# Metal running chassis for a 1/16 radio-controlled heavy tank

## Who and why
Owners of plastic 1/16 tanks want a metal lower hull that survives the garden. They move their own upper hull, turret, controller and battery across. We sell it assembled, with the hull's outside unpainted.

## What it is
An open metal hull on two separately driven tracks, with sprung, interleaved road wheels.

## Business
- 3,000 a year.
- Works cost up to 220 euros, with tooling spread over three years.

## Set by the tank it depicts
- Eight axles a side, 32 mm apart.
- Road wheels 50 ± 1 mm, track treads 46 ± 1 mm wide.

## Must fit
- Upper hull: hooks on a stern tongue 10 × 8.5 mm and 4 mm long, pointing forward and 7° up, its root 77 mm above the belly. Two M3 screws from below hold its front, 72 mm apart and 206 mm ahead of that root.
- Battery: six-cell stick pack, 7.2 V, 135 × 47 × 25 mm.
- Controller: one two-pole plug per track, 3.96 mm pitch.

## Targets
- Width up to 250 mm.
- Mass up to 5.5 kg; the owner's parts add 2 kg.
- Track speed 0.8 to 1.3 m/s, tracks off the ground.
- Climbs a 30° slope, complete.
- Wheel travel 7 mm or more; 20 mm under the belly at rest, complete.
- Survives its whole weight on one wheel.
- A jammed track ruins no motor.
- The owner tensions and opens the tracks with hand tools. Adjustment takes up 1% of track wear.
- 100 hours of driving on floors, lawns and gravel, in dust and damp grass.

---

## What the tank does to its chassis

Complete, the tank weighs about 7 kg, or 70 N.

- **At rest:** 70 / 16 = 4.4 N on each wheel.
- **Hard landing:** 70 N on one wheel, at worst on its outermost disc.
- **Jammed track:** a stalled size 380 motor puts about 3.4 N·m on the sprocket. At a pitch radius of 24.8 mm that is a pull of 137 N. Driving forward, the front sprocket pulls the upper run, so the idler carries both runs: 2 × 137 = 275 N.
- **30° slope:** 70 × sin 30° / 2 = 17.5 N per track, or 0.43 N·m, 13% of stall.

## Choices that shape the hull

| Question | Chosen | Alternative | Why it loses |
|---|---|---|---|
| Motors across the hull | One high, one low, overlapping | End to end | Motor with terminals 42.8, gears 32.5, and 55.7 mm from gearbox to the track's pin heads: 2 × 131 = 262 mm, over the 250 mm limit |
| Springs | Coil round each pivot | Torsion bars across the floor | They would lie 3.4 mm above the floor, through battery and gearbox plates |
| Arm length | 15 mm | 20 mm, for more travel | The first pivot's head would foul the sprocket's teeth by 3 mm |
| Tub | Aluminium casting | Zinc casting | Floor and side walls hold some 200 cm³; zinc adds 0.8 kg and breaks the mass limit |
| Links | Die-cast | Machined | At a minute each, 588,000 links take 9,800 hours a year |

## Two motors that pass each other

The motor axes lie 34.1 mm apart, which leaves 6.4 mm between the 27.7 mm cans. Each gearbox is one folded steel frame, built on the bench and swung in shaft first. Three screws hold it to the floor and two to a rib of the side wall, close to the track's pull.

The reduction is 36/18 × (36/12)³ = 54:1. A 22,000 rpm motor turns the sprocket at 407 rpm, and 20 teeth of 7.75 mm give 1.05 m/s. The cost aim decides the train's form: one compound gear serves in all six places.

The output shaft is 8 mm in its outer bush. Track pull bends it there with 137 × 27.5 mm = 3.8 N·m, or 76 MPa. Flats carry the torque to the sprocket, which is two copies of one casting, back to back, clamped by one M3 screw.

A resettable fuse sits on each motor's end, where it feels the heat. It holds 6 A and trips at 10.2 A; a stall draws an estimated 26 A.

## Forty-eight tyres that mustn't touch

Each wheel has three discs. Proud and recessed wheels alternate, with disc rows 4.8 mm apart or more. Tyres 4 mm wide leave at least 0.8 mm between neighbouring rows, or 0.5 mm when two arms use up their end float of 0.15 mm each way. Three rims in one casting would lock it in the die, so the hub carries only its outer disc. The other two are bonded on against shoulders or each other.

The track's horns stand 5 to 7 mm from its middle, in lanes from 4.4 to 7.6 mm, with 0.6 mm on each side.

Each hub runs on two sealed 4 × 8 × 3 mm ball bearings and a hardened 4 mm axle bolt. With 70 N on the outermost disc, 31.2 mm from the arm, the bolt sees 2.2 N·m, or 350 MPa.

## Arms, springs and stops

The arms trail and swing from 17° below level to 15° above: 15 × (sin 17° + sin 15°) = 8.3 mm. Springs of 1.2 mm wire press each wheel down with 2.0 N at droop and 8.3 N at the top. At 4.4 N the hull settles 3.3 mm. A harder landing goes into a block on the tub above the axle, not into the spring.

Each pivot is a 6 mm shoulder screw let 5.5 mm into a reamed seat. The shoulder takes the bending, and the 3.9 mm neck behind the thread is spared.

## Keeping 98 links tight

The idler sits on a crank of 7.5 mm throw, clamped to the wall by one M5 screw. It needs one round hole in the wall; a slide would need a slot and guides. Swinging 45° each way moves the idler 2 × 7.5 × sin 45° = 10.6 mm.

One pin of each track has a knurl only 1 mm long and its head toward the hull, so it can be pushed loose from outside and drawn with pliers.

## How the main families are made

| Pieces | Material and process | What it asks of the shape |
|---|---|---|
| Tub | Aluminium A380, die-cast, then drilled, reamed and tapped | Draft inside the walls; pegs, stops and bosses along the pulls |
| Discs, hubs, idlers, sprockets, arms, cranks | Zinc, die-cast, seats machined | One rim per casting, thin webs |
| Links | Zinc, die-cast, painted | Parting through the pins, holes cored from the sides |
| Panels and stern fittings | Zinc, die-cast | Cored backs, draft |
| Gearbox frames, bulkhead | Steel DC01, laser-cut and folded | One thickness; no press tool to pay off at 3,000 a year |
| Gears | Sintered steel, hardened | Straight teeth, few levels |
| Output shafts | Steel C45, turned, hardened, ground | Steps that fall toward both ends |
| Axle bolts, track pins | Cold-headed steel | Small heads, plain shanks |
| Tyres | Natural rubber, pressed | Shallow groove that strips off the core |
| Battery holder | ABS, injection-moulded | Even wall, draft |

Motors, ball bearings, bushes, shoulder screws, fuses, plugs and fasteners are stock items.

## From bare tub to running tracks

1. Springs, arms and idler cranks go on the tub.
2. The right gearbox goes in, then the left, which swings past the right motor.
3. Bulkhead and battery holder follow; the leads run aft to the plugs.
4. Sprockets go on, then the recessed wheels, the proud ones and the idlers.
5. The rear panel goes on with its fittings already screwed to it.
6. Each track is closed round the slackened idler and tensioned.

## Check against the brief

| Target | Verdict |
|---|---|
| Wheels, axles, treads | Axles and treads met: 32 mm and 46 mm. Wheels 50.9 mm with tyres stretched on, only 0.1 mm inside the limit; the tyre's mould must come down from 50 to 49.1 mm to centre them, and moulding scatter is to be tested |
| Upper hull, battery, plugs | Met: tongue 10 × 8.5 × 4 mm, root 77 mm up; holes 72 mm apart, 206 mm ahead; bay 137 × 49 mm; plugs 3.96 mm |
| Width 250 mm | Met: 223 mm |
| Mass 5.5 kg | Met: 4.97 kg |
| Speed 0.8 to 1.3 m/s | 1.05 m/s before friction, which may take up to 24%; to be tested |
| 30° slope | Torque is ample; grip and heating to be tested. Grip must reach tan 30° = 0.58, doubtful for metal treads on a smooth ramp; they may need rubber pads |
| Travel 7 mm | Met: 8.3 mm at every wheel |
| 20 mm under the belly | 22.8 mm under the screw heads with the weight shared evenly; an end-heavy load to be tested |
| Weight on one wheel | 350 MPa in the axle, before preload; the bolt's strength class must be set to suit; to be tested |
| Jammed track | A 6 A fuse is fitted, but long turns call for 8 A (see below); trip time to be tested |
| Tension and opening | Hand tools reach both; the force to free the short-knurled pin is to be tested. Take-up is an estimated 9.5 mm against the 7.6 mm asked |
| 100 hours, dust and damp | To be tested |
| 220 euros | Not costed; repeated castings, one compound gear and laser-cut frames serve it. Pieces, labour and tooling over 9,000 hulls must be added up before release |

Weak spots still open:

- Only the ball bearings have seals. Dust and water reach the gears, which need a cover that isn't in the model yet.
- On a motor at 60 °C the fuse holds only about 4.2 A, while a hard turn on grass takes an estimated 5.6 A. Long turning may trip it. A fuse rated to hold 5.6 × 6 / 4.2 = 8 A must replace it, if it still trips soon enough in a stall.
- Friction alone holds the idler crank. A jam puts up to 275 N × 7.5 mm = 2.1 N·m on it, and it may slip forward to its stop. The screw's tightening torque must be worked out, or the crank's seat toothed.
- The first pivot's head clears the sprocket's teeth by only 1.3 mm, so the gearbox must be screwed down true, to a gauge that is yet to be drawn.
- Upper hulls with another fixing pattern need an adapter plate. Two tapped posts at the stern await it, but the plate isn't designed.

design.py (build123d, millimetres) builds the pieces and their assembly, and ends with product, the parts list, where each made piece names the folder of its shop programs. Its other words: bodies: what moves as one, the first standing still; joins: how the copies of a body hold; joints: a tree, each at 0 in the pose drawn; flexible: thin and springy; stops: copies that meet at the end of a range; loops: pins that close a linkage; couples: gears, screws, belts and cables; followers: pushed along until they touch; rolls: how it runs on the floor; springs: their two ends; cables: drawn only; order: each copy with the way it comes from, and how far; show: about six seconds of the product at work; along: threaded on before the wire is fixed; carries: the load of its use; yearly: how many are made in a year; spec: the ratings, loads, sizes and flows of such a product. Part 1 of 3:

FILE: design.py
"""Metal lower hull of a 1/16 radio-controlled tank: tub, sprung running gear, two tracks, two gearboxes.

The nose points to -x. Whatever turns is built about its own z axis, which points away from the hull.
"""
from math import acos, asin, atan2, cos, degrees, dist, pi, radians, sin, tan

from build123d import *


LEFT, RIGHT = SIDES = -1, 1
DRAFT = 1.5
PRESS = 0.06  # interference of press fits
BEARING_SLIP = 0.02  # the thin bearings slide into their hubs, on retaining compound: a press would take up their play
PLAY, GLUE_GAP = 0.03, 0.05  # clearance of running fits and of glued seats, off the shaft
TAP_DRILL = {2: 1.6, 3: 2.5, 4: 3.3, 5: 4.2}
CLINCH_HOLE = 4.2  # self-clinching nut M3
CLEAR = {2: 2.4, 2.5: 2.8, 3: 3.4, 4: 4.5}

# Tub
HULL_Y, SHELF_Y, WALL = 60, 93, 2.5
BELLY_Z = 28.5
FLOOR_Z = BELLY_Z + WALL
NOSE_X, NOSE_Z, TAIL_X, TAIL_Z = -187, 83, 171, 78.5
DECK = [(-137, 89.5), (-70, 87.5), (15, 82.5), (155, TAIL_Z), (TAIL_X, TAIL_Z)]
SKIN = [(-184.5, 66), (-176, 45), (-143, BELLY_Z), (148, BELLY_Z), (166, 42), (170.5, 74)]  # bow, floor, stern
SHELF_CORNER, SHELF_EDGE = 20, 1.7
WALL_FOOT_Y = 56.2  # inside of the side walls at the belly
EAR = 2.4
TOW_EYES = [(-184, 58), (178, 71)]
POST_D, POST_Y, POST_Z, NOSE_POST_X, TAIL_POST_X = 6, 52, 73, -178.5, 161  # the tail posts take an adapter plate
LUG_T = 3
DRIVE_RING_D, DRIVE_RING_H = 30, 8
DRIVE_HOLE = 17.5  # a whole gearbox swings in, shaft first
HOLD_DOWN = -47, 36  # two screws from below hold the front of the upper hull, and keep it on the rear panel's tongue

# Road wheels; rows count outward from the middle of the track
TRACK_Y = 88
WHEEL_D, RIM_D, TYRE_W, WHEEL_Z = 50, 43.4, 4, 30
TYRE_STRETCH, RIM_RIDGE = 1, 0.5
STATIONS, STATION_PITCH = 8, 32
STATION_X = [(i - (STATIONS - 1) / 2) * STATION_PITCH for i in range(STATIONS)]
ROW = 4.8
PROUD_ROWS, RECESSED_ROWS = (4 * ROW, ROW / 2, -ROW / 2), (3 * ROW, 2 * ROW, -2 * ROW)
HUB_D, HUB_END, HUB_MOUTH = 12, -2.5 * ROW, 8.4
HUB_BARREL, DISC_SEAT = 11, 10  # a stretched tyre, 50.9 across, clears the next wheel's barrel by 0.6 at any lift
BEARING_BORE, WHEEL_BEARING, IDLER_BEARING = 4, (8, 3, 5.2, 7.2), (11, 4, 5.9, 9.8)  # MR84 and 694: outside, width, inner ring, shoulder
SPACER_D, SPACER_L = 5.2, (2.5, 9, 15.5)  # sleeves between the bearings and beside the gears
WHEEL_SEATS, IDLER_SEATS = [(z, z + size[1] + sleeve, z + 2 * size[1] + sleeve)  # inner face of each bearing, and the outer one's outer face
                            for z, size, sleeve in [(HUB_END, WHEEL_BEARING, SPACER_L[2]), (-7, IDLER_BEARING, SPACER_L[0])]]
SEAT_GAP, LEAD_IN = 0.1, 0.2  # the gap lets the outer bearing settle on the sleeve, so that the bolt doesn't load the balls
AXLE_D, AXLE_L, IDLER_AXLE_L, AXLE_THREAD_L, AXLE_RELIEF = BEARING_BORE - 0.02, 30, 20, 6.5, 1.5
AXLE_HEAD_D, AXLE_HEAD_H, AXLE_KEY, AXLE_SOCKET = 5.5, 3, 2.5, 1.6

# Suspension
ARM_L, ARM_DROOP, ARM_BUMP, ARM_T, ARM_HUB_D, ARM_BOSS_D, ARM_TIP_R = 15, 17, 15, 3.5, 9, 6, 4.5  # the first pivot's head stands clear of the sprocket's teeth
PIVOT_D, PIVOT_L, PIVOT_THREAD_L = 6, 16, 9.5  # shoulder screw ISO 7379 6 x 16, M5
PIVOT_SEAT, PIVOT_BOSS, END_FLOAT = 5.5, (10, 16), 0.15  # the shoulder is let into a reamed seat in the tub, which takes the bending
PIVOT_Z = WHEEL_Z + ARM_L * sin(radians(ARM_DROOP))
PIVOT_X = [x - ARM_L * cos(radians(ARM_DROOP)) for x in STATION_X]
ARM_FOOT, ARM_FACE = END_FLOAT, PIVOT_L - PIVOT_SEAT - END_FLOAT  # from the wall
PEG_D, PEG_R, FORK_R, PRONG = 4, 8.8, 10, 30
BUMP_STOP = 10, 5  # a block on the tub, which the arm meets right above its axle
WIRE, COIL_R, COIL_PITCH, COILS, PRELOAD = 1.2, 5.7, 1.35, 3, 10
ANCHOR_D, ANCHOR_H, ANCHOR_L, SPRING_START, SPRING_LEGS = 3.2, 11, 4.5, 1.2, (13, 13.5)
LEG_ANGLE = degrees(asin((COIL_R + ARM_BOSS_D / 2 + WIRE / 2) / ARM_L)) - ARM_DROOP
COIL_ANGLE = 360 * COILS + 90 + LEG_ANGLE

# Track
LINKS, PITCH, TRACK_W = 98, 7.75, 46  # the pitch is that of the track under pull
KNUCKLE_R, TREAD_H, TREAD_W, PLATE_T, KNUCKLE_GAP = 1.8, 3.2, 2.8, 1.3, 0.2
KNUCKLE_STEPS = 4, 11, 17, 20  # where the knuckles change from one link to the next
WINDOW = 13, 16.6
LINK_RIBS, TREAD_NOTCHES, EDGE_EYE = (0, 6.5, 12.4, 18.5), (0, 14), (2.6, 1.6)
HORN_Y, HORN_H, HORN_L, HORN_T = 6, 6.5, 3.4, 2
PIN_HOLE, PIN_D, PIN_HEAD_D, PIN_HEAD_H = 1.5, 1.45, 2.4, 0.7
PIN_KNURL, MASTER_KNURL = [(1.6, length) for length in (2.5, 1)]  # diameter and length; the master pin's is short, to be pushed out by hand
HINGE_HOLE = 1.65  # where the next pin turns
HINGE_X = PITCH - (HINGE_HOLE - PIN_D) / 2 + 0.01  # a link is cast short by the play, which the pull takes up
LINK_BEND = -20, 50  # how far two links fold, away from the wheels and round them
SAGS = (62, 220), (-26, 320)  # the upper run meets the wheels at x, in a curve of this radius

# Sprocket and idler
SPROCKET = -153, 53.5
TEETH, TOOTH_TIP_R, TOOTH_ROWS, SPOKES = 20, 26.5, (13.5, 16.1), 10
PITCH_R = PITCH / 2 / sin(pi / TEETH)
SPROCKET_RING_R, SPROCKET_HUB_R, SPROCKET_FACE, SPOKE_W = 18.3, 11.7, 13.4, 1.8
SPROCKET_FLOOR = 7.5
THRUST_RING, SPROCKET_WASHER = (7, 13, 1), (3.2, 12, 1.5)  # both halves are clamped between these
TOOTH_PLAY = 0.22  # round each knuckle, before paint
CAP_D, CAP_SEAT, CAP_GRIP = 17, 10.5, 1.2
IDLER = 144.6, 48
IDLER_D, IDLER_W, IDLER_HUB_R, IDLER_FACE, IDLER_SPOKES = 40, 8.8, 12, 5.5, 8
IDLER_CAP_D, IDLER_CAP_H, IDLER_CAP_HOLE, IDLER_CAP_SEAT, IDLER_CAP_DEPTH = 15.5, 2.3, 3, 12.5, 1.8
THROW, CRANK_SWING, CRANK_HOLE, CRANK_SPIGOT_L, CRANK_BOSS_L, CRANK_PAD = 7.5, 45, 7, 2.8, 7.5, 3.7
CRANK_LEAN = 20  # it leans forward with a new track, and has 7.9 mm left to go aft
CRANK_WASHER, LOCK_WASHER = (5.3, 15, 1), (5.1, 9.2, 1.2)  # ISO 7093 and DIN 127 B, M5
CRANK = IDLER[0] + THROW * sin(radians(CRANK_LEAN)), IDLER[1] - THROW * cos(radians(CRANK_LEAN))

# Gearboxes: 36/18 and three times 36/12 give 54:1
MODULE, MOTOR_TEETH, PINION_TEETH, WHEEL_TEETH, SHIFT, BACKLASH = 0.7, 18, 12, 36, 0.3, 0.15
RATIO = WHEEL_TEETH / MOTOR_TEETH * (WHEEL_TEETH / PINION_TEETH) ** 3
STAGE, FIRST_STAGE = MODULE * (WHEEL_TEETH + PINION_TEETH) / 2, MODULE * (WHEEL_TEETH + MOTOR_TEETH) / 2
SHEET, BEND_R = 1.52, 1.5
INNER_Y, OUTER_Y = 23.5, 56  # outside faces of the two side plates
SLOPE, TOP_H, TOP_FROM, TOP_TO, TOP_SLOT = 24, 16.2, -8, 44, (8, 4, 6.5)
FOOT_FROM, FOOT_TO, FOOT_W = 13.5, 41, 18.5
FOOT_HOLES = [(18.5, 15), (36, 15), (27, 10)]
SIDE_SCREWS, SIDE_HOLE, SIDE_RIB = (12.5, 14), 3.6, 6.5  # the outer plate is screwed to a rib of the wall, which takes the track's pull
GEAR_W, GEAR_L, GEAR_FLOAT, OUTPUT_W = 4, 10.9, 0.25, 5
GEAR_PIN_D, GEAR_PIN_SPIGOT, GEAR_PIN_L = 4, 3.5, OUTER_Y - INNER_Y
BUSHES = {"inner": (5, 9, 5, 13), "outer": (8, 12, 8, 16)}  # bore, outside, length, flange
BUSH_FLANGE = 2
OUTPUT_END = OUTER_Y - SHEET - BUSH_FLANGE - GEAR_FLOAT  # outer face of the output gear
OUTPUT_L = OUTPUT_W + 0.8
SHAFT_SEAT = 7, 2.55  # of output gear and sprocket: diameter, and axis to flat
SHAFT_WAIST = 6  # where the last compound gear passes
CLIP_GROOVE, CLIP_D, CLIP_T = 6, 12, 0.7  # E-clip DIN 6799 6
MOTOR_D, MOTOR_L, MOTOR_SHAFT_D, MOTOR_SHAFT_L, MOTOR_BOSS_D, MOTOR_SCREW_R = 27.7, 37.8, 2.3, 12, 10, 8  # size 380
MOTOR_TAB_R, MOTOR_TAB_L, MOTOR_TAB_T = 9.1, 5, 0.4
MOTOR_VENT = 3.5
FUSE_SIZE, FUSE_PITCH, FUSE_WIRE, FUSE_LEAD = (17.1, 10.7, 3), 5.1, 0.8, 2
MOTOR_BEARING = {LEFT: 69, RIGHT: -60}  # from the first gear: one motor high, one low
PINION_Y, PINION_W, PINION_L, PINION_HUB_D, PINION_CORE, SET_SCREW_AT = 27.4, 4.5, 9.4, 8.4, 2.2, 6.9

# Bulkhead and battery holder
BULKHEAD_X, BULKHEAD_Y, BULKHEAD_Z, BULKHEAD_FOOT, BULKHEAD_FOOT_Y = -78.5, 55.5, 97, 11.5, 40
BULKHEAD_SCREWS = [(BULKHEAD_X + 6.5, s * 30) for s in SIDES]
GROMMET_Y, GROMMET_Z, GROMMET_HOLE, GROMMET_LIP, GROMMET_SLOT = 46, 84, 8, 1.8, 4  # the slot lets wired motors in and out
LEAD_TIE, LEAD_TIE_HOLE, LEAD_TIE_PITCH = (-30, 70), 3, 6.5  # holds the low motor's leads to the bulkhead, clear of the left gears
LEAD_D, TIE_HEAD = 1.8, (5, 4.7, 3.6)
TIE_X = BULKHEAD_X - GROMMET_LIP - TIE_HEAD[1] / 2  # a pull on the plug draws the tie against the grommet
HOLDER_X, HOLDER_H, HOLDER_WALL, HOLDER_LEDGE_Y, HOLDER_BOSS_R, HOLDER_BOSS_H = 45, 29, 2, 48, 3.2, 9
BATTERY_BAY = 137, 49  # takes a six-cell sub-C stick pack, 135 x 47
HOLDER_SCREW_X = BATTERY_BAY[0] / 2 + HOLDER_BOSS_R
HOLDER_INSIDE = 2 * HOLDER_SCREW_X + 11, BATTERY_BAY[1]
STRAP_PITCH, STRAP_W, STRAP_T, STRAP_RECESS, PACK_H = 70, 20, 0.8, 1, 25
PLUG = 43, 43
PLUG_SIZE = 8, 7.5, 5.5

# Rear panel and fittings: x aft from the panel's back, z up along it
PANEL_X, PANEL_LEAN, PANEL_Y, PANEL_H, PANEL_T, PANEL_RIB, PANEL_RIB_Y = 173.5, 7, 91, 39.5, 2, 1.5, 52
PANEL_FOOT = 165.5, 77
LATCH_Z, LATCH_SIZE, LATCH_L = 25, (18, 16), 18
FITTING_SCREW_Z = 35.3
CLEANER_X, CLEANER_Y, CLEANER_R, CLEANER_LOBES, CLEANER_WALL = 15.5, 68, 10.5, 20, 1.4
CLEANER_TIP, CLEANER_FOOT, CLEANER_BAND, CLEANER_TOP = 23.5, 34.5, 43.5, 52
CLEANER_SCREW_Y = 70, 84
PIPE_Z, PIPE_HEADING, PIPE_DIP, PIPE_D, PIPE_SPIGOT = 48.5, 36, 30, 5.5, 4
EXHAUST_X, EXHAUST_Y, EXHAUST_D, EXHAUST_FOOT, EXHAUST_TOP, EXHAUST_PEG_Z = 9.5, 20, 14, 17, 54, 22
SHROUD_R, SHROUD_WALL, SHROUD_FOOT, SHROUD_TOP, SHROUD_SCREW_Z, SHROUD_PEG_Y = 12.5, 1.4, 2, 52, 9.5, 11
BOX_Y, BOX_Z, BOX_SIZE, BOX_PEG_Y = -77, 17.7, (20.5, 22, 9.6), 8
FLAP_Y, FLAP_W, FLAP_L, FLAP_T, FLAP_ANGLE, FLAP_SCREW_Z, FLAP_PEG_Z = 86, 42, 26, 1.4, 29, 6.5, 10.3
FLAP_HINGE = 1.75, 2.3
DOWEL_D, DOWEL_L = 2, 1.8  # cast pegs that locate the fittings
EXHAUST_PEG = 3.4, 5  # this one is hollow
PANEL_RINGS, PANEL_SPARES = [(69.5, 12), (82, 14), (-BOX_Y, BOX_Z), (EXHAUST_Y, SHROUD_SCREW_Z)], [(60.5, 16.5), (34, 26)]  # cast rings and spare holes
SHACKLE_WIRE, SHACKLE_W, SHACKLE_LEG, SHACKLE_R, SHACKLE_GAP = 1.6, 8, 7, 2.4, 0.2

UP, DOWN = (Align.CENTER, Align.CENTER, Align.MIN), (Align.CENTER, Align.CENTER, Align.MAX)


def polar(r, angle, centre=(0, 0)):
    return centre[0] + r * cos(radians(angle)), centre[1] + r * sin(radians(angle))


def heading(a, b):
    return degrees(atan2(b[1] - a[1], b[0] - a[0]))


def sloped(along, across):
    """A point of a gearbox, given along and across its sloping top from the output shaft."""
    return polar(across, SLOPE + 90, polar(along, SLOPE))


GEAR_AXES = [polar(STAGE, SLOPE - 13, sloped(2 * STAGE, 0)), sloped(2 * STAGE, 0), sloped(STAGE, 0)]
MOTOR_AXIS = {s: polar(FIRST_STAGE, MOTOR_BEARING[s], GEAR_AXES[0]) for s in SIDES}
MOTOR_TURN = {LEFT: 0, RIGHT: MOTOR_BEARING[RIGHT] + 90}  # all four screws stand clear of the first gears


def spun(*profile):
    """A solid turned about z from (radius, z) corners."""
    with BuildPart() as body:
        with BuildSketch(Plane.XZ):
            Polygon(*profile, align=None)
        revolve(axis=Axis.Z)
    return body.part


def ring(bore, d, height):
    return spun((bore / 2, 0), (d / 2, 0), (d / 2, height), (bore / 2, height))


def across(profile, start, end):
    """A solid with an (x, z) profile, from one y to another."""
    with BuildPart() as body:
        with BuildSketch(Plane.XZ.offset(-start)):
            Polygon(*profile, align=None)
        extrude(amount=start - end)
    return body.part


def hole(at, along, d=None, depth=0, **finish):
    """A drilled hole; finish: tap and tap_depth, or ream; angle: the drill's point."""
    return dict(at=list(at), along=list(along), d=d or TAP_DRILL[finish["tap"]], depth=depth, **finish)


def drilled(blank, holes):
    with BuildPart() as body:
        add(blank)
        for h in holes:
            r = h.get("ream", h["d"]) / 2
            with Locations(Plane(h["at"], z_dir=h["along"])):
                add(spun((0, -1), (r, -1), (r, h["depth"]), (0, h["depth"] + r * tan(radians(90 - h.get("angle", 118) / 2)))), mode=Mode.SUBTRACT)
                if "tap" in h:
                    Cylinder(h["tap"] / 2, h["tap_depth"], align=UP, mode=Mode.SUBTRACT)
    return body.part


def socketed(body, key, depth):
    with BuildPart() as screw:
        add(body)
        with BuildSketch(Plane.XY.offset(body.bounding_box().max.Z)):
            RegularPolygon(key / 2, 6, major_radius=False)
        extrude(amount=-depth, mode=Mode.SUBTRACT)
    return screw.part


def d_section(d, flat):
    with BuildSketch() as section:
        Circle(d / 2)
        with Locations((flat + d / 2, 0)):
            Rectangle(d, d, mode=Mode.SUBTRACT)
    return section.sketch


# ---------------------------------------------------------------- hull

def cast_tub():
    wall_top = NOSE_X, NOSE_Z - 1.5
    inside = WALL_FOOT_Y + 70 * tan(radians(DRAFT))
    with BuildPart() as tub:
        with BuildSketch(Plane.XY.offset(POST_Z)):  # corner posts and the stern's ribs
            with Locations((NOSE_POST_X, POST_Y), (TAIL_POST_X, POST_Y)):
                Circle(POST_D / 2)
                Rectangle(WALL, HULL_Y - POST_Y - 1, align=(Align.CENTER, Align.MIN))
            with Locations((TAIL_POST_X + 5, POST_Y), (TAIL_POST_X + 6, 0)):
                Rectangle(7, 1.5)
        extrude(amount=BELLY_Z - POST_Z, taper=-1)
        with Locations((CRANK[0], HULL_Y - CRANK_PAD / 2, BELLY_Z)):  # flat seat for the crank's washer
            Box(CRANK_WASHER[1] + 0.6, CRANK_PAD, CRANK[1] + CRANK_WASHER[1] / 2 + 1 - BELLY_Z, align=UP)
        with Locations((SPROCKET[0] + SIDE_SCREWS[0], (HULL_Y + OUTER_Y) / 2, BELLY_Z)):  # and for the gearbox
            Box(SIDE_RIB, HULL_Y - OUTER_Y, SPROCKET[1] + SIDE_SCREWS[1] + SIDE_RIB / 2 - BELLY_Z, align=UP)
        add(across(SKIN + [(SKIN[0][0], SKIN[-1][1])], 0, HULL_Y - 1), mode=Mode.INTERSECT)
        with BuildSketch(Plane.XZ):  # bow, floor and stern
            with BuildLine():
                Polyline(*SKIN)
                offset(amount=WALL, side=Side.LEFT, kind=Kind.INTERSECTION)
            make_face()
        extrude(amount=-HULL_Y)
        with BuildPart():  # side wall, drafted inside
            add(across([wall_top, (NOSE_X, SKIN[0][1]), *SKIN, *DECK[::-1]], WALL_FOOT_Y, HULL_Y))
            with BuildSketch(Plane.YZ):
                Polygon((0, BELLY_Z), (WALL_FOOT_Y, BELLY_Z), (inside, BELLY_Z + 70), (0, BELLY_Z + 70), align=None)
            extrude(amount=-NOSE_X + 1, both=True, mode=Mode.SUBTRACT)
        add(across([(NOSE_X, SKIN[0][1]), (NOSE_X, 54), SKIN[1], SKIN[0]], HULL_Y - EAR, HULL_Y))  # towing ears
        add(across([(168, 64), (179.5, 67.5), (181.5, 71), (179.5, 74), (168, 74)], HULL_Y - EAR, HULL_Y))
        with BuildPart():  # shelf, thinner toward its edge
            with BuildSketch(Plane.XZ.offset(-HULL_Y)):
                Polygon(*DECK, *[(x, z - WALL) for x, z in DECK[::-1]], align=None)
            with BuildSketch(Plane.XZ.offset(-SHELF_Y)):
                Polygon(*DECK, *[(x, z - SHELF_EDGE) for x, z in DECK[::-1]], align=None)
            loft(ruled=True)
            with BuildSketch() as plan:
                Polygon((DECK[0][0], 0), (TAIL_X + 1, 0), (TAIL_X + 1, SHELF_Y), (DECK[0][0], SHELF_Y), align=None)
                fillet(plan.vertices().group_by(Axis.X)[0].sort_by(Axis.Y)[-1], SHELF_CORNER)
            extrude(amount=100, mode=Mode.INTERSECT)
        with BuildSketch(Plane.XY.offset(FLOOR_Z)):  # pivot bosses inside; bump stops, droop pegs and spring anchors outside
            with Locations(*[(x, HULL_Y - 1) for x in PIVOT_X]):
                Rectangle(PIVOT_BOSS[0], PIVOT_BOSS[1] - 1, align=(Align.CENTER, Align.MAX))
        extrude(amount=PIVOT_Z + 4.5 - FLOOR_Z, taper=2.5)
        lift = ARM_TIP_R + BUMP_STOP[1] / 2 - (ARM_FACE - ARM_T) * tan(radians(DRAFT))
        with BuildSketch(Plane.XZ.offset(-HULL_Y)):
            with Locations(*[polar(ARM_L, ARM_BUMP, (x, PIVOT_Z + lift)) for x in PIVOT_X]):
                Rectangle(*BUMP_STOP)
        extrude(amount=0.5 - ARM_FACE, taper=DRAFT)
        stops = [((x - PEG_R, PIVOT_Z), PEG_D, ARM_FACE - 0.5) for x in PIVOT_X] + [((CRANK[0], CRANK[1] - PEG_R), PEG_D, ARM_T)]
        anchors = [((x - COIL_R - WIRE / 2 - ANCHOR_D / 2, PIVOT_Z + ANCHOR_H), ANCHOR_D, ANCHOR_L) for x in PIVOT_X]
        for (x, z), d, length in stops + anchors:
            with Locations(Plane((x, HULL_Y, z), z_dir=(0, 1, 0))):
                Cone(d / 2 + (length - ARM_T) * tan(radians(DRAFT)), d / 2 - ARM_T * tan(radians(DRAFT)), length, align=UP)
        with BuildSketch(Plane((SPROCKET[0], HULL_Y, SPROCKET[1]), z_dir=(0, 1, 0))):  # final drive housing
            Circle(DRIVE_RING_D / 2)
            Circle(DRIVE_RING_D / 2 - WALL, mode=Mode.SUBTRACT)
        extrude(amount=DRIVE_RING_H, taper=3.5)
        mirror(about=Plane.XZ)
    return tub.part


FLOOR_SCREWS = [(SPROCKET[0] + x, s * y) for s in SIDES for x, y in FOOT_HOLES] + BULKHEAD_SCREWS
HOLDER_SCREWS = [(HOLDER_X + s * HOLDER_SCREW_X, 0) for s in SIDES]
WALL_SCREWS = [(SPROCKET[0] + SIDE_SCREWS[0], SPROCKET[1] + k * SIDE_SCREWS[1]) for k in SIDES]

TUB_HOLES = [
    *[hole((x, s * HULL_Y, PIVOT_Z), (0, -s, 0), PIVOT_D - 0.2, PIVOT_SEAT, ream=PIVOT_D, angle=180) for s in SIDES for x in PIVOT_X],
    *[hole((x, s * (HULL_Y - PIVOT_SEAT), PIVOT_Z), (0, -s, 0), depth=13, tap=5, tap_depth=12.5) for s in SIDES for x in PIVOT_X],
    *[hole((x, s * HULL_Y, z), (0, -s, 0), d, 5) for s in SIDES
      for (x, z), d in [(SPROCKET, DRIVE_HOLE), (CRANK, CRANK_HOLE), *[(at, SIDE_HOLE) for at in WALL_SCREWS], *[(eye, 2.2) for eye in TOW_EYES]]],
    *[hole((x, y, BELLY_Z), (0, 0, 1), CLEAR[3], 4) for x, y in FLOOR_SCREWS + HOLDER_SCREWS + [(HOLD_DOWN[0], s * HOLD_DOWN[1]) for s in SIDES]],
    *[hole((PANEL_FOOT[0], s * PANEL_FOOT[1], TAIL_Z), (0, 0, -1), CLEAR[3], 4) for s in SIDES],
    *[hole((x, s * POST_Y, POST_Z), (0, 0, -1), depth=9, tap=3, tap_depth=7) for s in SIDES for x in (NOSE_POST_X, TAIL_POST_X)],
]


def make_tub():
    return drilled(cast_tub(), TUB_HOLES)


def make_nose_plate():
    """Its origin lies on the front face, level with the undersides of the lugs."""
    half, foot, top, reach = WALL_FOOT_Y + 0.7, SKIN[0][1] + 0.2 - POST_Z, NOSE_Z - POST_Z, NOSE_POST_X - NOSE_X
    with BuildPart() as plate:
        add(across([(0, 0), (0.15, foot), (WALL - 0.15, foot), (WALL, 0), (WALL - 0.2, top), (0.2, top)], -half, half))
        with BuildSketch():
            with Locations(*[(reach, s * POST_Y) for s in SIDES]):
                Circle(4.5)
                Rectangle(reach - 1, 9, align=(Align.MAX, Align.CENTER))
                Circle(CLEAR[3] / 2, mode=Mode.SUBTRACT)
        extrude(amount=LUG_T, taper=2)
    return plate.part


def bend_section():
    """A quarter ring of the sheet, about the origin."""
    with BuildSketch() as quarter:
        Circle(BEND_R + SHEET)
        Circle(BEND_R, mode=Mode.SUBTRACT)
        Rectangle(10, 10, align=Align.MIN, mode=Mode.INTERSECT)
    return quarter.sketch


def bulkhead_face():
    """What stands above the bend, from the floor up."""
    reach = BEND_R + SHEET
    with BuildSketch() as face:
        with Locations((0, reach)):
            Rectangle(2 * BULKHEAD_Y, BULKHEAD_Z - FLOOR_Z - reach, align=(Align.CENTER, Align.MIN))
        for s in SIDES:
            with Locations((s * GROMMET_Y, GROMMET_Z - FLOOR_Z)):
                Circle(GROMMET_HOLE / 2, mode=Mode.SUBTRACT)
            with Locations((s * BULKHEAD_Y, GROMMET_Z - FLOOR_Z)):
                Rectangle(2 * (BULKHEAD_Y - GROMMET_Y), GROMMET_SLOT, mode=Mode.SUBTRACT)
        with Locations((LEAD_TIE[0], LEAD_TIE[1] - FLOOR_Z)), GridLocations(0, LEAD_TIE_PITCH, 1, 2):
            Circle(LEAD_TIE_HOLE / 2, mode=Mode.SUBTRACT)
    return face.sketch


def make_bulkhead():
    """Its origin lies under the front face, on the floor."""
    reach = BEND_R + SHEET
    with BuildPart() as bulkhead:
        extrude(Plane.YZ * bulkhead_face(), SHEET)
        with BuildSketch(Plane.XZ):  # foot, between the pivot bosses
            with Locations((reach, 0)):
                Rectangle(BULKHEAD_FOOT - reach, SHEET, align=Align.MIN)
            with Locations((reach, reach)):
                add(bend_section(), rotation=180)
        extrude(amount=BULKHEAD_FOOT_Y, both=True)
    return drilled(bulkhead.part, BULKHEAD_HOLES)


BULKHEAD_HOLES = [hole((x - BULKHEAD_X, y, 0), (0, 0, 1), CLINCH_HOLE, 3.5) for x, y in BULKHEAD_SCREWS]


def make_battery_holder():
    length, width = HOLDER_INSIDE
    with BuildPart() as holder:
        with BuildSketch():
            RectangleRounded(length + 2 * HOLDER_WALL, width + 2 * HOLDER_WALL, 2 + HOLDER_WALL)
        extrude(amount=HOLDER_H, taper=-DRAFT)
        with BuildSketch(Plane.XY.offset(HOLDER_H)):  # ledges for the controller and its plugs
            RectangleRounded(BATTERY_BAY[0] - 10, 2 * HOLDER_LEDGE_Y, 4)
        extrude(amount=-HOLDER_WALL)
        with BuildSketch(Plane.XY.offset(HOLDER_WALL)):
            RectangleRounded(length, width, 2)
        extrude(amount=HOLDER_H, taper=-DRAFT, mode=Mode.SUBTRACT)
        fillet(holder.edges().filter_by_position(Axis.Z, HOLDER_WALL - 0.1, HOLDER_WALL + 0.1), 0.8)
        with GridLocations(2 * HOLDER_SCREW_X, 0, 2, 1):  # the screw bosses are the pack's end stops
            Cone(HOLDER_BOSS_R, HOLDER_BOSS_R - 0.2, HOLDER_BOSS_H, align=UP)
            Cylinder(1.15, HOLDER_BOSS_H, align=UP, mode=Mode.SUBTRACT)
        with GridLocations(STRAP_PITCH, 0, 2, 1):  # each strap runs under the floor and up through two slots
            Box(STRAP_W + 1, width, STRAP_RECESS, align=UP, mode=Mode.SUBTRACT)
            with GridLocations(0, width - 2, 1, 2):
                Box(STRAP_W + 1, 2, HOLDER_WALL + 1, align=UP, mode=Mode.SUBTRACT)
    return holder.part


def make_shackle():
    """Its origin lies in the towing eye."""
    half, drop = SHACKLE_W / 2, SHACKLE_R + SHACKLE_LEG
    with BuildPart() as shackle:
        with BuildLine(Plane.YZ) as wire:
            for s in SIDES:
                FilletPolyline((s * SHACKLE_GAP / 2, 0), (s * half, 0), (s * half, -drop), radius=SHACKLE_R)
            ThreePointArc((-half, -drop), (0, -drop - half), (half, -drop))
        with BuildSketch(Plane.XZ.offset(-SHACKLE_GAP / 2)):
            Circle(SHACKLE_WIRE / 2)
        sweep(path=wire.wire())
    return shackle.part


# ---------------------------------------------------------------- rear panel and fittings

PANEL = Location((PANEL_X, 0, TAIL_Z), (0, PANEL_LEAN, 0))
PANEL_SCREWS = [(s * y, z) for s in SIDES for y, z in [*[(y, FITTING_SCREW_Z) for y in (*CLEANER_SCREW_Y, EXHAUST_Y)],
                                                       (EXHAUST_Y, SHROUD_SCREW_Z)]] + [(BOX_Y, BOX_Z)]
PANEL_DOWELS = [(s * y, z) for s in SIDES for y, z in [(FLAP_Y, FLAP_PEG_Z), *[(EXHAUST_Y + k * SHROUD_PEG_Y, FITTING_SCREW_Z) for k in SIDES]]]
PANEL_DOWELS += [(BOX_Y + BOX_PEG_Y, BOX_Z)]
PANEL_HOLES = [hole((0, s * FLAP_Y, FLAP_SCREW_Z), (-1, 0, 0), depth=5.5, tap=2, tap_depth=4.5) for s in SIDES]


def cast_rear_panel():
    reach = PANEL_X - PANEL_FOOT[0]
    with BuildPart() as panel:
        with BuildSketch(Plane.YZ):
            Rectangle(2 * PANEL_Y, PANEL_H, align=(Align.CENTER, Align.MIN))
        extrude(amount=-PANEL_T - PANEL_RIB, taper=DRAFT)
        with BuildSketch(Plane.YZ):  # lip behind the stern
            Rectangle(2 * POST_Y, 12)
        extrude(amount=-PANEL_T)
        with BuildSketch(Plane.YZ.offset(-PANEL_T)):  # pockets that leave a rim, two ribs and two bosses
            with Locations((0, PANEL_H / 2)):
                Rectangle(2 * (PANEL_Y - PANEL_RIB), PANEL_H - 2 * PANEL_RIB)
                with GridLocations(2 * PANEL_RIB_Y, 0, 2, 1):
                    Rectangle(PANEL_RIB, PANEL_H, mode=Mode.SUBTRACT)
            with Locations(*[(s * FLAP_Y, FLAP_SCREW_Z) for s in SIDES]):
                Circle(2.3, mode=Mode.SUBTRACT)
        extrude(amount=-PANEL_RIB, mode=Mode.SUBTRACT)
        for size, start, end, mode in [(LATCH_SIZE, 0, LATCH_L, Mode.ADD), ((10, 8.5), LATCH_L, LATCH_L + 4, Mode.ADD),
                                       ([n - 4 for n in LATCH_SIZE], 0, LATCH_L - 2, Mode.SUBTRACT),
                                       ((6.4, 4.9), LATCH_L - 2, LATCH_L + 2, Mode.SUBTRACT)]:
            with BuildSketch(Plane.YZ.offset(-start)):  # hollow block and tongue that latch the upper hull
                with Locations((0, LATCH_Z)):
                    RectangleRounded(*size, 1)
            extrude(amount=start - end, taper=2, mode=mode)
        with BuildSketch(Plane.XY.rotated((0, -PANEL_LEAN, 0))):  # feet, level with the shelves
            with Locations(*[(-reach, s * PANEL_FOOT[1]) for s in SIDES]):
                Circle(4.5)
                Polygon((0, -4.5), (reach, -4.9), (reach, 4.9), (0, 4.5), align=None)
        extrude(amount=LUG_T)
        with BuildSketch(Plane.YZ):
            with Locations(*PANEL_SCREWS):
                Circle(CLEAR[2] / 2)
            with Locations(*PANEL_DOWELS, *[(s * y, z) for s in SIDES for y, z in PANEL_SPARES]):
                Circle(DOWEL_D / 2 + 0.15)
            with Locations(*[(s * EXHAUST_Y, EXHAUST_PEG_Z) for s in SIDES]):
                Circle(EXHAUST_PEG[1] / 2 + 0.15)
        extrude(amount=-PANEL_T, mode=Mode.SUBTRACT)
        with Locations(*[Plane((-PANEL_T, s * y, z), z_dir=(-1, 0, 0)) for s in SIDES for y, z in PANEL_RINGS]):
            add(spun((2.2, 0), (2.9, 0), (2.7, 0.3), (2.4, 0.3)))
    return panel.part


PANEL_DOWN = sin(radians(PANEL_LEAN)), 0, -cos(radians(PANEL_LEAN))
PANEL_HOLES += [hole((PANEL.inverse() * Pos(PANEL_FOOT[0], s * PANEL_FOOT[1], TAIL_Z + LUG_T)).position, PANEL_DOWN, CLEAR[3], 4) for s in SIDES]


def make_rear_panel():
    return drilled(cast_rear_panel(), PANEL_HOLES)


def boss(y, z, d, length, dowel=False):
    """A boss that reaches from a fitting to the panel, with or without a locating peg."""
    with BuildPart() as body:
        with Locations(Plane((0, y, z), z_dir=(1, 0, 0))):
            Cone(d / 2, d / 2 + length * tan(radians(1)), length, align=UP)
            if dowel:
                Cylinder(DOWEL_D / 2, DOWEL_L, align=DOWN)
    return body.part


def fitting_hole(y, z):
    return hole((0, y, z), (1, 0, 0), depth=6.5, tap=2, tap_depth=5)


def drum_section(r, z):
    with BuildSketch(Plane.XY.offset(z)) as section:
        with Locations((CLEANER_X, 0)):
            SlotCenterToCenter(CLEANER_LOBES, 2 * r, rotation=90)
    return section.sketch


def cleaner_hollow():
    """What the die's top slide forms in an air cleaner."""
    r = CLEANER_R - CLEANER_WALL
    with BuildPart() as hollow:
        extrude(drum_section(r, CLEANER_TOP), CLEANER_FOOT + CLEANER_WALL - CLEANER_TOP, taper=DRAFT)
        with Locations(*[(CLEANER_X, s * CLEANER_LOBES / 2, 0) for s in SIDES]):
            add(spun((0, CLEANER_TIP + 1.8), (1.8, CLEANER_TIP + 1.8), (r - 3, CLEANER_FOOT - 3.5), (r - 2.7, CLEANER_BAND), (0, CLEANER_BAND)))
    return hollow.part


def cast_cleaner(side):
    """Its origin lies on the panel's back, under the middle of the drum."""
    block_y = sum(CLEANER_SCREW_Y) / 2 - CLEANER_Y
    with BuildPart() as cleaner:
        extrude(drum_section(CLEANER_R, CLEANER_FOOT), CLEANER_TOP - CLEANER_FOOT)
        loft([drum_section(CLEANER_R, CLEANER_FOOT), drum_section(1, CLEANER_FOOT - 0.4)])  # drafted floor
        for z in CLEANER_FOOT + 0.7, CLEANER_BAND + 0.5:  # bands
            extrude(drum_section(CLEANER_R + 0.6, z), 0.7, both=True, taper=45)
        with Locations(*[(CLEANER_X, s * CLEANER_LOBES / 2, 0) for s in SIDES]):  # dust hoppers
            add(spun((0, CLEANER_TIP), (2.5, CLEANER_TIP), (CLEANER_R - 1.7, CLEANER_FOOT - 4), (CLEANER_R - 1.7, CLEANER_FOOT), (0, CLEANER_FOOT)))
        with Locations((CLEANER_X, side * (CLEANER_LOBES / 2 + CLEANER_R), CLEANER_FOOT)):  # upright seam
            Cylinder(0.8, CLEANER_TOP - CLEANER_FOOT, align=UP)
        with BuildSketch(Plane.YZ.offset(2.5)):  # mounting block
            with Locations((side * block_y, (CLEANER_TOP + FITTING_SCREW_Z - 3.5) / 2)):
                Rectangle(20, CLEANER_TOP - FITTING_SCREW_Z + 2.7)
        extrude(amount=CLEANER_X - 2.5, taper=-1)
        with Locations(Plane((2.5, side * (block_y + 5.5), CLEANER_BAND), z_dir=(1, 0, 0))):
            Cone(2.1, 1.9, 3, align=UP, mode=Mode.SUBTRACT)
        for y in CLEANER_SCREW_Y:
            add(boss(side * (y - CLEANER_Y), FITTING_SCREW_Z, 5, 3))
        with Locations(Plane((CLEANER_X, -side * CLEANER_LOBES / 2, CLEANER_BAND - 4), z_dir=(0, -side, 0))):  # lower outlet
            Cylinder(PIPE_D / 2, CLEANER_R + 9, align=UP)
        add(cleaner_hollow(), mode=Mode.SUBTRACT)
    return cleaner.part


def pipe_seat(side):
    """Where the air pipe leaves the drum; x points along it."""
    return Pos(CLEANER_X, -side * CLEANER_LOBES / 2, PIPE_Z) * Rot(0, 0, 180 + side * PIPE_HEADING) * Pos(CLEANER_R, 0, 0)


def cleaner_holes(side):
    seat = pipe_seat(side)
    return [*[fitting_hole(side * (y - CLEANER_Y), FITTING_SCREW_Z) for y in CLEANER_SCREW_Y],
            hole(seat.position, -seat.x_axis.direction, PIPE_SPIGOT, 3)]


def make_left_cleaner():
    return drilled(cast_cleaner(LEFT), cleaner_holes(LEFT))


def make_right_cleaner():
    return drilled(cast_cleaner(RIGHT), cleaner_holes(RIGHT))


def make_cleaner_lid():
    with BuildPart() as lid:
        with BuildSketch():
            SlotCenterToCenter(CLEANER_LOBES, 2 * CLEANER_R + 0.6, rotation=90)
        extrude(amount=1.1, taper=3)
        with BuildSketch():  # spigot
            SlotCenterToCenter(CLEANER_LOBES, 2 * (CLEANER_R - CLEANER_WALL) - 0.15, rotation=90)
            offset(amount=-1.3, mode=Mode.SUBTRACT)
        extrude(amount=-1.5, taper=3)
    return lid.part


def make_air_pipe():
    """Its origin lies on the drum's skin; it runs out along x and bends down."""
    stub, bend = 1.5, 6
    with BuildPart() as pipe:
        with BuildLine(Plane.XZ) as path:
            Line((0, 0), (stub, 0))
            elbow = JernArc((stub, 0), (1, 0), bend, -PIPE_DIP)
            PolarLine(elbow @ 1, 7, -PIPE_DIP)
        with BuildSketch(Plane.YZ):
            Circle(PIPE_D / 2)
        sweep(path=path.wire())
        with Locations(Plane(path.wire() @ 1, z_dir=path.wire() % 1)):
            Cylinder(2.1, 7.5, align=UP)
            Cylinder(PIPE_D / 2 + 0.3, 1)  # hose clip
        with Locations(Plane.YZ):
            Cylinder(PIPE_SPIGOT / 2 - PLAY, 2.5, align=DOWN)
    return pipe.part


def exhaust_hollow():
    r = EXHAUST_D / 2 - 1.4
    return Pos(EXHAUST_X, 0) * spun((0, EXHAUST_FOOT), (r, EXHAUST_FOOT), (r - 0.7, EXHAUST_TOP - 8), (r - 1.6, EXHAUST_TOP - 7), (r - 1.8, EXHAUST_TOP - 1.5), (0, EXHAUST_TOP - 1.5))


def cast_exhaust():
    r, neck = EXHAUST_D / 2, EXHAUST_TOP - 6
    with BuildPart() as exhaust:
        with Locations((EXHAUST_X, 0, 0)):
            add(spun((0, EXHAUST_FOOT), (r, EXHAUST_FOOT), (r, neck), (r - 1.5, neck + 0.2), (r - 1.5, EXHAUST_TOP - 1.7),
                     (r, EXHAUST_TOP - 1.5), (r, EXHAUST_TOP - 0.25), (0, EXHAUST_TOP)))
            with Locations((0, 0, neck)), PolarLocations(r - 1.4, 4):  # posts that carry the cap
                Box(2, 1.3, 5, align=UP)
        add(boss(0, FITTING_SCREW_Z, 5, EXHAUST_X - 3))
        add(boss(0, EXHAUST_PEG_Z, EXHAUST_PEG[1] + 1.4, EXHAUST_X - 3))
        with Locations(Plane((-DOWEL_L, 0, EXHAUST_PEG_Z), z_dir=(1, 0, 0))):
            Cylinder(EXHAUST_PEG[1] / 2, DOWEL_L, align=UP)
            Cone(EXHAUST_PEG[0] / 2, EXHAUST_PEG[0] / 2 - 0.3, EXHAUST_X, align=UP, mode=Mode.SUBTRACT)
        add(exhaust_hollow(), mode=Mode.SUBTRACT)
    return exhaust.part


EXHAUST_HOLES = [fitting_hole(0, FITTING_SCREW_Z)]


def make_exhaust():
    return drilled(cast_exhaust(), EXHAUST_HOLES)


def shroud_body(r):
    """A half-round that flares toward the panel, with drafted ends."""
    aft = EXHAUST_X + SHROUD_R + 1
    draft = aft * tan(radians(1))
    with BuildPart() as body:
        with BuildSketch():
            with BuildLine():
                back = CenterArc((EXHAUST_X, 0), r, -88, 176)
                flare = (back @ 1).Y + (back @ 1).X * tan(radians(2))
                Polyline(back @ 1, (0, flare), (0, -flare), back @ 0)
            make_face()
        extrude(amount=SHROUD_TOP)
        add(across([(0, SHROUD_FOOT), (aft, SHROUD_FOOT + draft), (aft, SHROUD_TOP - draft), (0, SHROUD_TOP)], -aft, aft), mode=Mode.INTERSECT)
    return body.part


def cast_shroud():
    with BuildPart() as shroud:
        add(shroud_body(SHROUD_R))
        with BuildPart(mode=Mode.SUBTRACT):  # hollow, but for the bosses of the screw and the two pegs
            add(shroud_body(SHROUD_R - SHROUD_WALL))
            for y, z, d in [(0, SHROUD_SCREW_Z, 4.6), *[(s * SHROUD_PEG_Y, FITTING_SCREW_Z, 2.4) for s in SIDES]]:
                add(boss(y, z, d, EXHAUST_X + SHROUD_R), mode=Mode.SUBTRACT)
        with Locations(*[Plane((0, s * SHROUD_PEG_Y, FITTING_SCREW_Z), z_dir=(1, 0, 0)) for s in SIDES]):
            Cylinder(DOWEL_D / 2, DOWEL_L, align=DOWN)
    return shroud.part


SHROUD_HOLES = [fitting_hole(0, SHROUD_SCREW_Z)]


def make_shroud():
    return drilled(cast_shroud(), SHROUD_HOLES)


def cast_tool_box():
    length, width, height = BOX_SIZE
    with BuildPart() as box:
        with BuildSketch(Plane.YZ):
            Rectangle(width - 1.6, height)
        extrude(amount=length, taper=1)
        for z in SIDES:  # lips of lid and floor
            with BuildSketch(Plane.YZ):
                with Locations((0, z * (height / 2 - 0.6))):
                    Rectangle(width, 1.6)
            extrude(amount=length + 0.5, taper=1)
        with BuildPart():  # side gussets
            with BuildSketch(Plane.YZ):
                Rectangle(width - 0.8, height - 1)
            extrude(amount=length, taper=1)
            add(across([(0, height / 2 - 1), (0, 1 - height / 2), (length - 1, 1 - height / 2)], -width, width), mode=Mode.INTERSECT)
        with BuildSketch(Plane.YZ):  # cored from the front
            Rectangle(width - 4.4, height - 2.8)
            Rectangle(4.2, height, mode=Mode.SUBTRACT)
            with Locations((BOX_PEG_Y + 1, 0)):
                Rectangle(4.6, height, mode=Mode.SUBTRACT)
        extrude(amount=length - 2, taper=DRAFT, mode=Mode.SUBTRACT)
        add(boss(BOX_PEG_Y, 0, 2.4, 1, dowel=True))
    return box.part


BOX_HOLES = [fitting_hole(0, 0)]


def make_tool_box():
    return drilled(cast_tool_box(), BOX_HOLES)


def make_mud_flap():
    blade = Plane((FLAP_HINGE[0], 0, FLAP_HINGE[1]), x_dir=(0, 1, 0), z_dir=(cos(radians(FLAP_ANGLE)), 0, sin(radians(FLAP_ANGLE))))
    with BuildPart() as flap:
        with BuildSketch(blade):
            Rectangle(FLAP_W, FLAP_L, align=(Align.CENTER, Align.MAX))
        extrude(amount=FLAP_T / 2, both=True)
        with BuildSketch(blade.offset(-FLAP_T / 2)):  # ribs underneath
            with Locations((0, -FLAP_L / 2 - 1.5)), GridLocations((FLAP_W - 2) / 3, 0, 4, 1):
                Rectangle(2, FLAP_L - 3)
        extrude(amount=-0.6, taper=35)
        with Locations(Plane(blade.origin, z_dir=(0, 1, 0))):
            Cylinder(FLAP_HINGE[0], FLAP_W)
        with BuildSketch(Plane.YZ):  # leaf of the hinge, which is cast solid
            with Locations((0, FLAP_HINGE[1])):
                Rectangle(22, FLAP_PEG_Z + 1.7 - FLAP_HINGE[1], align=(Align.CENTER, Align.MIN))
            with Locations((0, FLAP_SCREW_Z)):
                Circle(CLEAR[2] / 2, mode=Mode.SUBTRACT)
        extrude(amount=FLAP_HINGE[0])
        add(boss(0, FLAP_PEG_Z, 2.4, 1, dowel=True))
    return flap.part


# ---------------------------------------------------------------- running gear

def disc_profile(row, hub_r):
    """Rim and dished web, from the front of the hub round to its back."""
    r, w = RIM_D / 2, TYRE_W / 2
    return [(hub_r, row - 0.3), (r - 1.4, row + 1.4), (r - 1.2, row + w), (r, row + w), (r, row + 0.7), (r + RIM_RIDGE, row + 0.3),
            (r + RIM_RIDGE, row - 0.3), (r, row - 0.7), (r, row - w), (r - 1.2, row - w), (r - 1.6, row + 0.1), (hub_r, row - 1.8)]


def bearing_bore(size, seats):
    """Two bearing seats, each with a lead-in, and the shoulders between them, from the inner end outward."""
    (d, width, _, bore), (inner, outer, end) = size, seats
    seat, mouth = (d + BEARING_SLIP) / 2, d / 2 + LEAD_IN
    return [(mouth, inner), (seat, inner + LEAD_IN), (seat, inner + width), (bore / 2, inner + width),
            (bore / 2, outer - SEAT_GAP), (seat, outer - SEAT_GAP), (seat, end - LEAD_IN), (mouth, end)]

def hub_steps(rows):
    """The hub's turned outside, from its inner end: every disc sits against a shoulder, or against another disc."""
    seat, barrel, step = (DISC_SEAT - GLUE_GAP) / 2, (HUB_BARREL - GLUE_GAP) / 2, max(row for row in rows if row < ROW) + ROW / 2
    return [(seat - 0.3, HUB_END), (seat, HUB_END + 0.3), (seat, step), (barrel, step), (barrel, rows[0] - ROW / 2), (HUB_D / 2, rows[0] - ROW / 2)]


def road_wheel(rows):
    row, face = rows[0], rows[0] + 0.9
    with BuildPart() as wheel:
        add(spun(*bearing_bore(WHEEL_BEARING, WHEEL_SEATS), (HUB_MOUTH / 2, face), (7.4, face), (7.6, row + 0.2), (9, row + 0.2),
                 *disc_profile(row, 9.3), (HUB_D / 2 + 0.2, row - 1.8), *hub_steps(rows)[::-1]))
        with Locations((0, 0, face)), PolarLocations(6, 6, 90):  # cast bolt heads
            Cone(0.9, 0.7, 0.7, align=UP)
    return wheel.part


def make_proud_wheel():
    return road_wheel(PROUD_ROWS)


def make_recessed_wheel():
    return road_wheel(RECESSED_ROWS)


def disc_holes(bore):
    return [hole((0, 0, ROW / 2), (0, 0, -1), bore - 0.2, ROW + 2, ream=bore)]


def cast_wheel_disc():
    return spun((0, ROW / 2), (7.2, ROW / 2), *disc_profile(0, 7.6), (7.2, -ROW / 2), (0, -ROW / 2))


def make_wheel_disc():
    return drilled(cast_wheel_disc(), disc_holes(DISC_SEAT))


def make_middle_disc():
    """It sits on a recessed wheel's barrel, right behind the outer disc."""
    return drilled(cast_wheel_disc(), disc_holes(HUB_BARREL))


def make_tyre():
    r = (RIM_D - TYRE_STRETCH) / 2
    with BuildPart() as tyre:
        Cylinder(WHEEL_D / 2, TYRE_W)
        fillet(tyre.edges().filter_by(GeomType.CIRCLE), 0.7)
        add(spun((0, -TYRE_W), (r, -TYRE_W), (r, -0.7), (r + RIM_RIDGE, -0.3), (r + RIM_RIDGE, 0.3), (r, 0.7), (r, TYRE_W), (0, TYRE_W)), mode=Mode.SUBTRACT)
    return tyre.part


AXLE_CONE = 0.3  # from the journal down to the thread


def axle_bolt(length):
    """Its origin lies under the head."""
    r, head, tip = AXLE_D / 2, AXLE_HEAD_D / 2, -length - AXLE_THREAD_L
    return socketed(spun((0, tip), (1.2, tip), (1.5, tip + 0.3), (1.5, -length - AXLE_CONE), (r, -length), (r, 0), (head, 0),
                         (head, AXLE_HEAD_H - 0.3), (head - 0.3, AXLE_HEAD_H), (0, AXLE_HEAD_H)), AXLE_KEY, AXLE_SOCKET)


def make_axle_bolt():
    return axle_bolt(AXLE_L)


def make_idler_bolt():
    return axle_bolt(IDLER_AXLE_L)


def fork(swing):
    """Two prongs on the -x side, which a peg of the tub meets after a swing each way."""
    half = swing + degrees(asin(PEG_D / 2 / PEG_R))
    with BuildSketch() as prongs:
        Polygon((0, 0), polar(20, 180 - half - PRONG), (-20, 0), polar(20, 180 + half + PRONG), align=None)
        Circle(FORK_R, mode=Mode.INTERSECT)
        with BuildSketch(mode=Mode.SUBTRACT):
            Polygon((0, 0), polar(20, 180 - half), (-20, 0), polar(20, 180 + half), align=None)
    return prongs.sketch


def snout(seats):
    """How far from the wall an arm or crank ends, against the inner ring of the nearer bearing."""
    return TRACK_Y - HULL_Y + seats[0]


def lever(length, radii, swing, z, seats):
    """What arm and crank share: a web with a fork, and the boss of the axle bolt. z = 0 is the tub's wall."""
    end, (hub, tip, boss_r) = snout(seats), radii
    with BuildPart() as body:
        with BuildSketch(Plane.XY.offset(z + ARM_T / 2)):
            Circle(hub)
            with Locations((length, 0)):
                Circle(tip)
            Polygon((0, -hub), (length, -tip), (length, tip), (0, hub), align=None)
            add(fork(swing))
        extrude(amount=ARM_T / 2, both=True)
        with Locations((length, 0, 0)):
            add(spun((0, z + ARM_T), (boss_r, z + ARM_T), (boss_r - 0.4, end - 0.5), (2.85, end - 0.4), (2.8, end), (0, end)))
    return body.part


def axle_holes(length, seats, journal):
    """The axle bolt's seat, which is deeper than its journal reaches, and the thread."""
    end, seat = snout(seats), journal - (seats[2] - seats[0]) + AXLE_RELIEF
    return [hole((length, 0, end), (0, 0, -1), BEARING_BORE - 0.1, seat, ream=BEARING_BORE),
            hole((length, 0, end - seat), (0, 0, -1), depth=end - seat + 2, tap=3, tap_depth=AXLE_THREAD_L + 0.5)]


ARM_BOSS_FOOT = 0.6


def cast_swing_arm():
    web = ARM_FACE - ARM_T
    with BuildPart() as arm:
        add(lever(ARM_L, (5.6, ARM_TIP_R, 4.2), ARM_DROOP, web, WHEEL_SEATS))
        add(spun((0, ARM_FOOT), (ARM_HUB_D / 2, ARM_FOOT), (ARM_HUB_D / 2 + 0.15, web), (0, web)))  # carries the spring
        with Locations((ARM_L, 0, ARM_BOSS_FOOT)):  # takes the axle's thread; the spring's leg bears on it
            Cone(ARM_BOSS_D / 2 - 0.1, ARM_BOSS_D / 2 + 0.02, web - ARM_BOSS_FOOT, align=UP)
    return arm.part


ARM_HOLES = [hole((0, 0, ARM_FACE), (0, 0, -1), PIVOT_D - 0.2, ARM_FACE + 2, ream=PIVOT_D + PLAY), *axle_holes(ARM_L, WHEEL_SEATS, AXLE_L)]


def make_swing_arm():
    return drilled(cast_swing_arm(), ARM_HOLES)


def cast_idler_crank():
    r = CRANK_HOLE / 2 - 0.05
    with BuildPart() as crank:
        add(lever(THROW, (5.8, 5, 4.5), CRANK_SWING, 0, IDLER_SEATS))
        add(spun((0, -CRANK_SPIGOT_L), (r - 0.05, -CRANK_SPIGOT_L), (r, 0), (5, 0), (5, ARM_T), (4.8, CRANK_BOSS_L), (0, CRANK_BOSS_L)))
    return crank.part


CRANK_HOLES = [hole((0, 0, -CRANK_SPIGOT_L), (0, 0, 1), depth=13.5, tap=5, tap_depth=12), *axle_holes(THROW, IDLER_SEATS, IDLER_AXLE_L)]


def make_idler_crank():
    return drilled(cast_idler_crank(), CRANK_HOLES)


def spring_path(side):
    """From the leg on the anchor, round the pivot, to the leg on the arm. z = 0 is the tub's wall."""
    coil = Rot(0, 0, 180) * Edge.make_helix(COIL_PITCH, COIL_PITCH * COIL_ANGLE / 360, COIL_R, (0, 0, SPRING_START), lefthand=side == RIGHT)
    anchored, loaded = Vector(0, -side * SPRING_LEGS[0]), Vector(polar(SPRING_LEGS[1], -side * LEG_ANGLE))
    return Wire([Edge.make_line(coil @ 0 + anchored, coil @ 0), coil, Edge.make_line(coil @ 1, coil @ 1 + loaded)])


def torsion_spring(side):
    path = spring_path(side)
    with BuildPart() as spring:
        with BuildSketch(Plane(path @ 0, z_dir=path % 0)):
            Circle(WIRE / 2)
        sweep(path=path)
    return spring.part


def make_left_spring():
    return torsion_spring(LEFT)


def make_right_spring():
    return torsion_spring(RIGHT)


def windows(count, inner, outer):
    with BuildSketch() as gaps:
        Circle(outer)
        Circle(inner, mode=Mode.SUBTRACT)
        with PolarLocations(outer / 2, count):
            Rectangle(outer + 2, SPOKE_W, mode=Mode.SUBTRACT)
        fillet(gaps.vertices(), 0.6)
    return gaps.sketch


SPROCKET_BACK = [(SPROCKET_HUB_R - 1, CAP_SEAT - 0.5), (SPROCKET_HUB_R, CAP_SEAT - 0.5), (SPROCKET_RING_R, TOOTH_ROWS[0])]


def make_sprocket_half():
    """One toothed ring; two stand back to back on the flat of the shaft. z = 0 is the middle of the track."""
    back, front = TOOTH_ROWS
    seat = KNUCKLE_R + TOOTH_PLAY
    with BuildPart() as half:
        add(spun((0, 0), (6, 0), (6.2, SPROCKET_FLOOR - 2.5), (9.6, SPROCKET_FLOOR - 1), *SPROCKET_BACK,
                 (TOOTH_TIP_R, back), (TOOTH_TIP_R, front), (SPROCKET_RING_R, front), (SPROCKET_HUB_R, SPROCKET_FACE - 0.6),
                 (SPROCKET_HUB_R - 0.4, SPROCKET_FACE), (CAP_D / 2, SPROCKET_FACE), (CAP_D / 2, CAP_SEAT), (7.7, CAP_SEAT),
                 (7.5, SPROCKET_FLOOR), (0, SPROCKET_FLOOR)))
        with BuildSketch(Plane.XY.offset(front)):
            add(windows(SPOKES, SPROCKET_HUB_R + 0.1, SPROCKET_RING_R - 0.05))
        extrude(amount=CAP_SEAT - 1 - front, taper=2, mode=Mode.SUBTRACT)
        with PolarLocations(0, SPOKES):  # a ridge along each spoke
            add(across([(SPROCKET_HUB_R - 0.5, SPROCKET_FACE - 1), (SPROCKET_HUB_R - 0.5, SPROCKET_FACE), (SPROCKET_RING_R - 1, front),
                        (SPROCKET_RING_R, front), (SPROCKET_RING_R, front - 1)], -0.4, 0.4))
        with BuildSketch(Plane.XY.offset(back)):  # tooth gaps
            with PolarLocations(PITCH_R, TEETH):
                Circle(seat)
                Polygon(polar(seat, 115), polar(4, 25, polar(seat, 115)), polar(4, -25, polar(seat, -115)), polar(seat, -115), align=None)
        extrude(amount=front - back, mode=Mode.SUBTRACT)
        with Locations((0, 0, front)):
            add(spun((21.3, 0), (21.5, 0.4), (22.3, 0.4), (22.5, 0)))
            with PolarLocations(20, SPOKES, 180 / SPOKES):  # cast bolt heads
                Cone(0.8, 0.6, 0.4, align=UP)
        extrude(d_section(*SHAFT_SEAT), SPROCKET_FLOOR, mode=Mode.SUBTRACT)
    return half.part


CAP_H, CAP_DOME = SPROCKET_FACE - CAP_SEAT - 0.4, 1.5


def cap_notch():
    """A blade goes in here and levers the cap off the sprocket's screw."""
    with BuildPart() as notch:
        with Locations((-CAP_D / 2, 0, 0)):
            Box(3.6, 2.5, CAP_H + CAP_DOME, align=UP)
    return notch.part
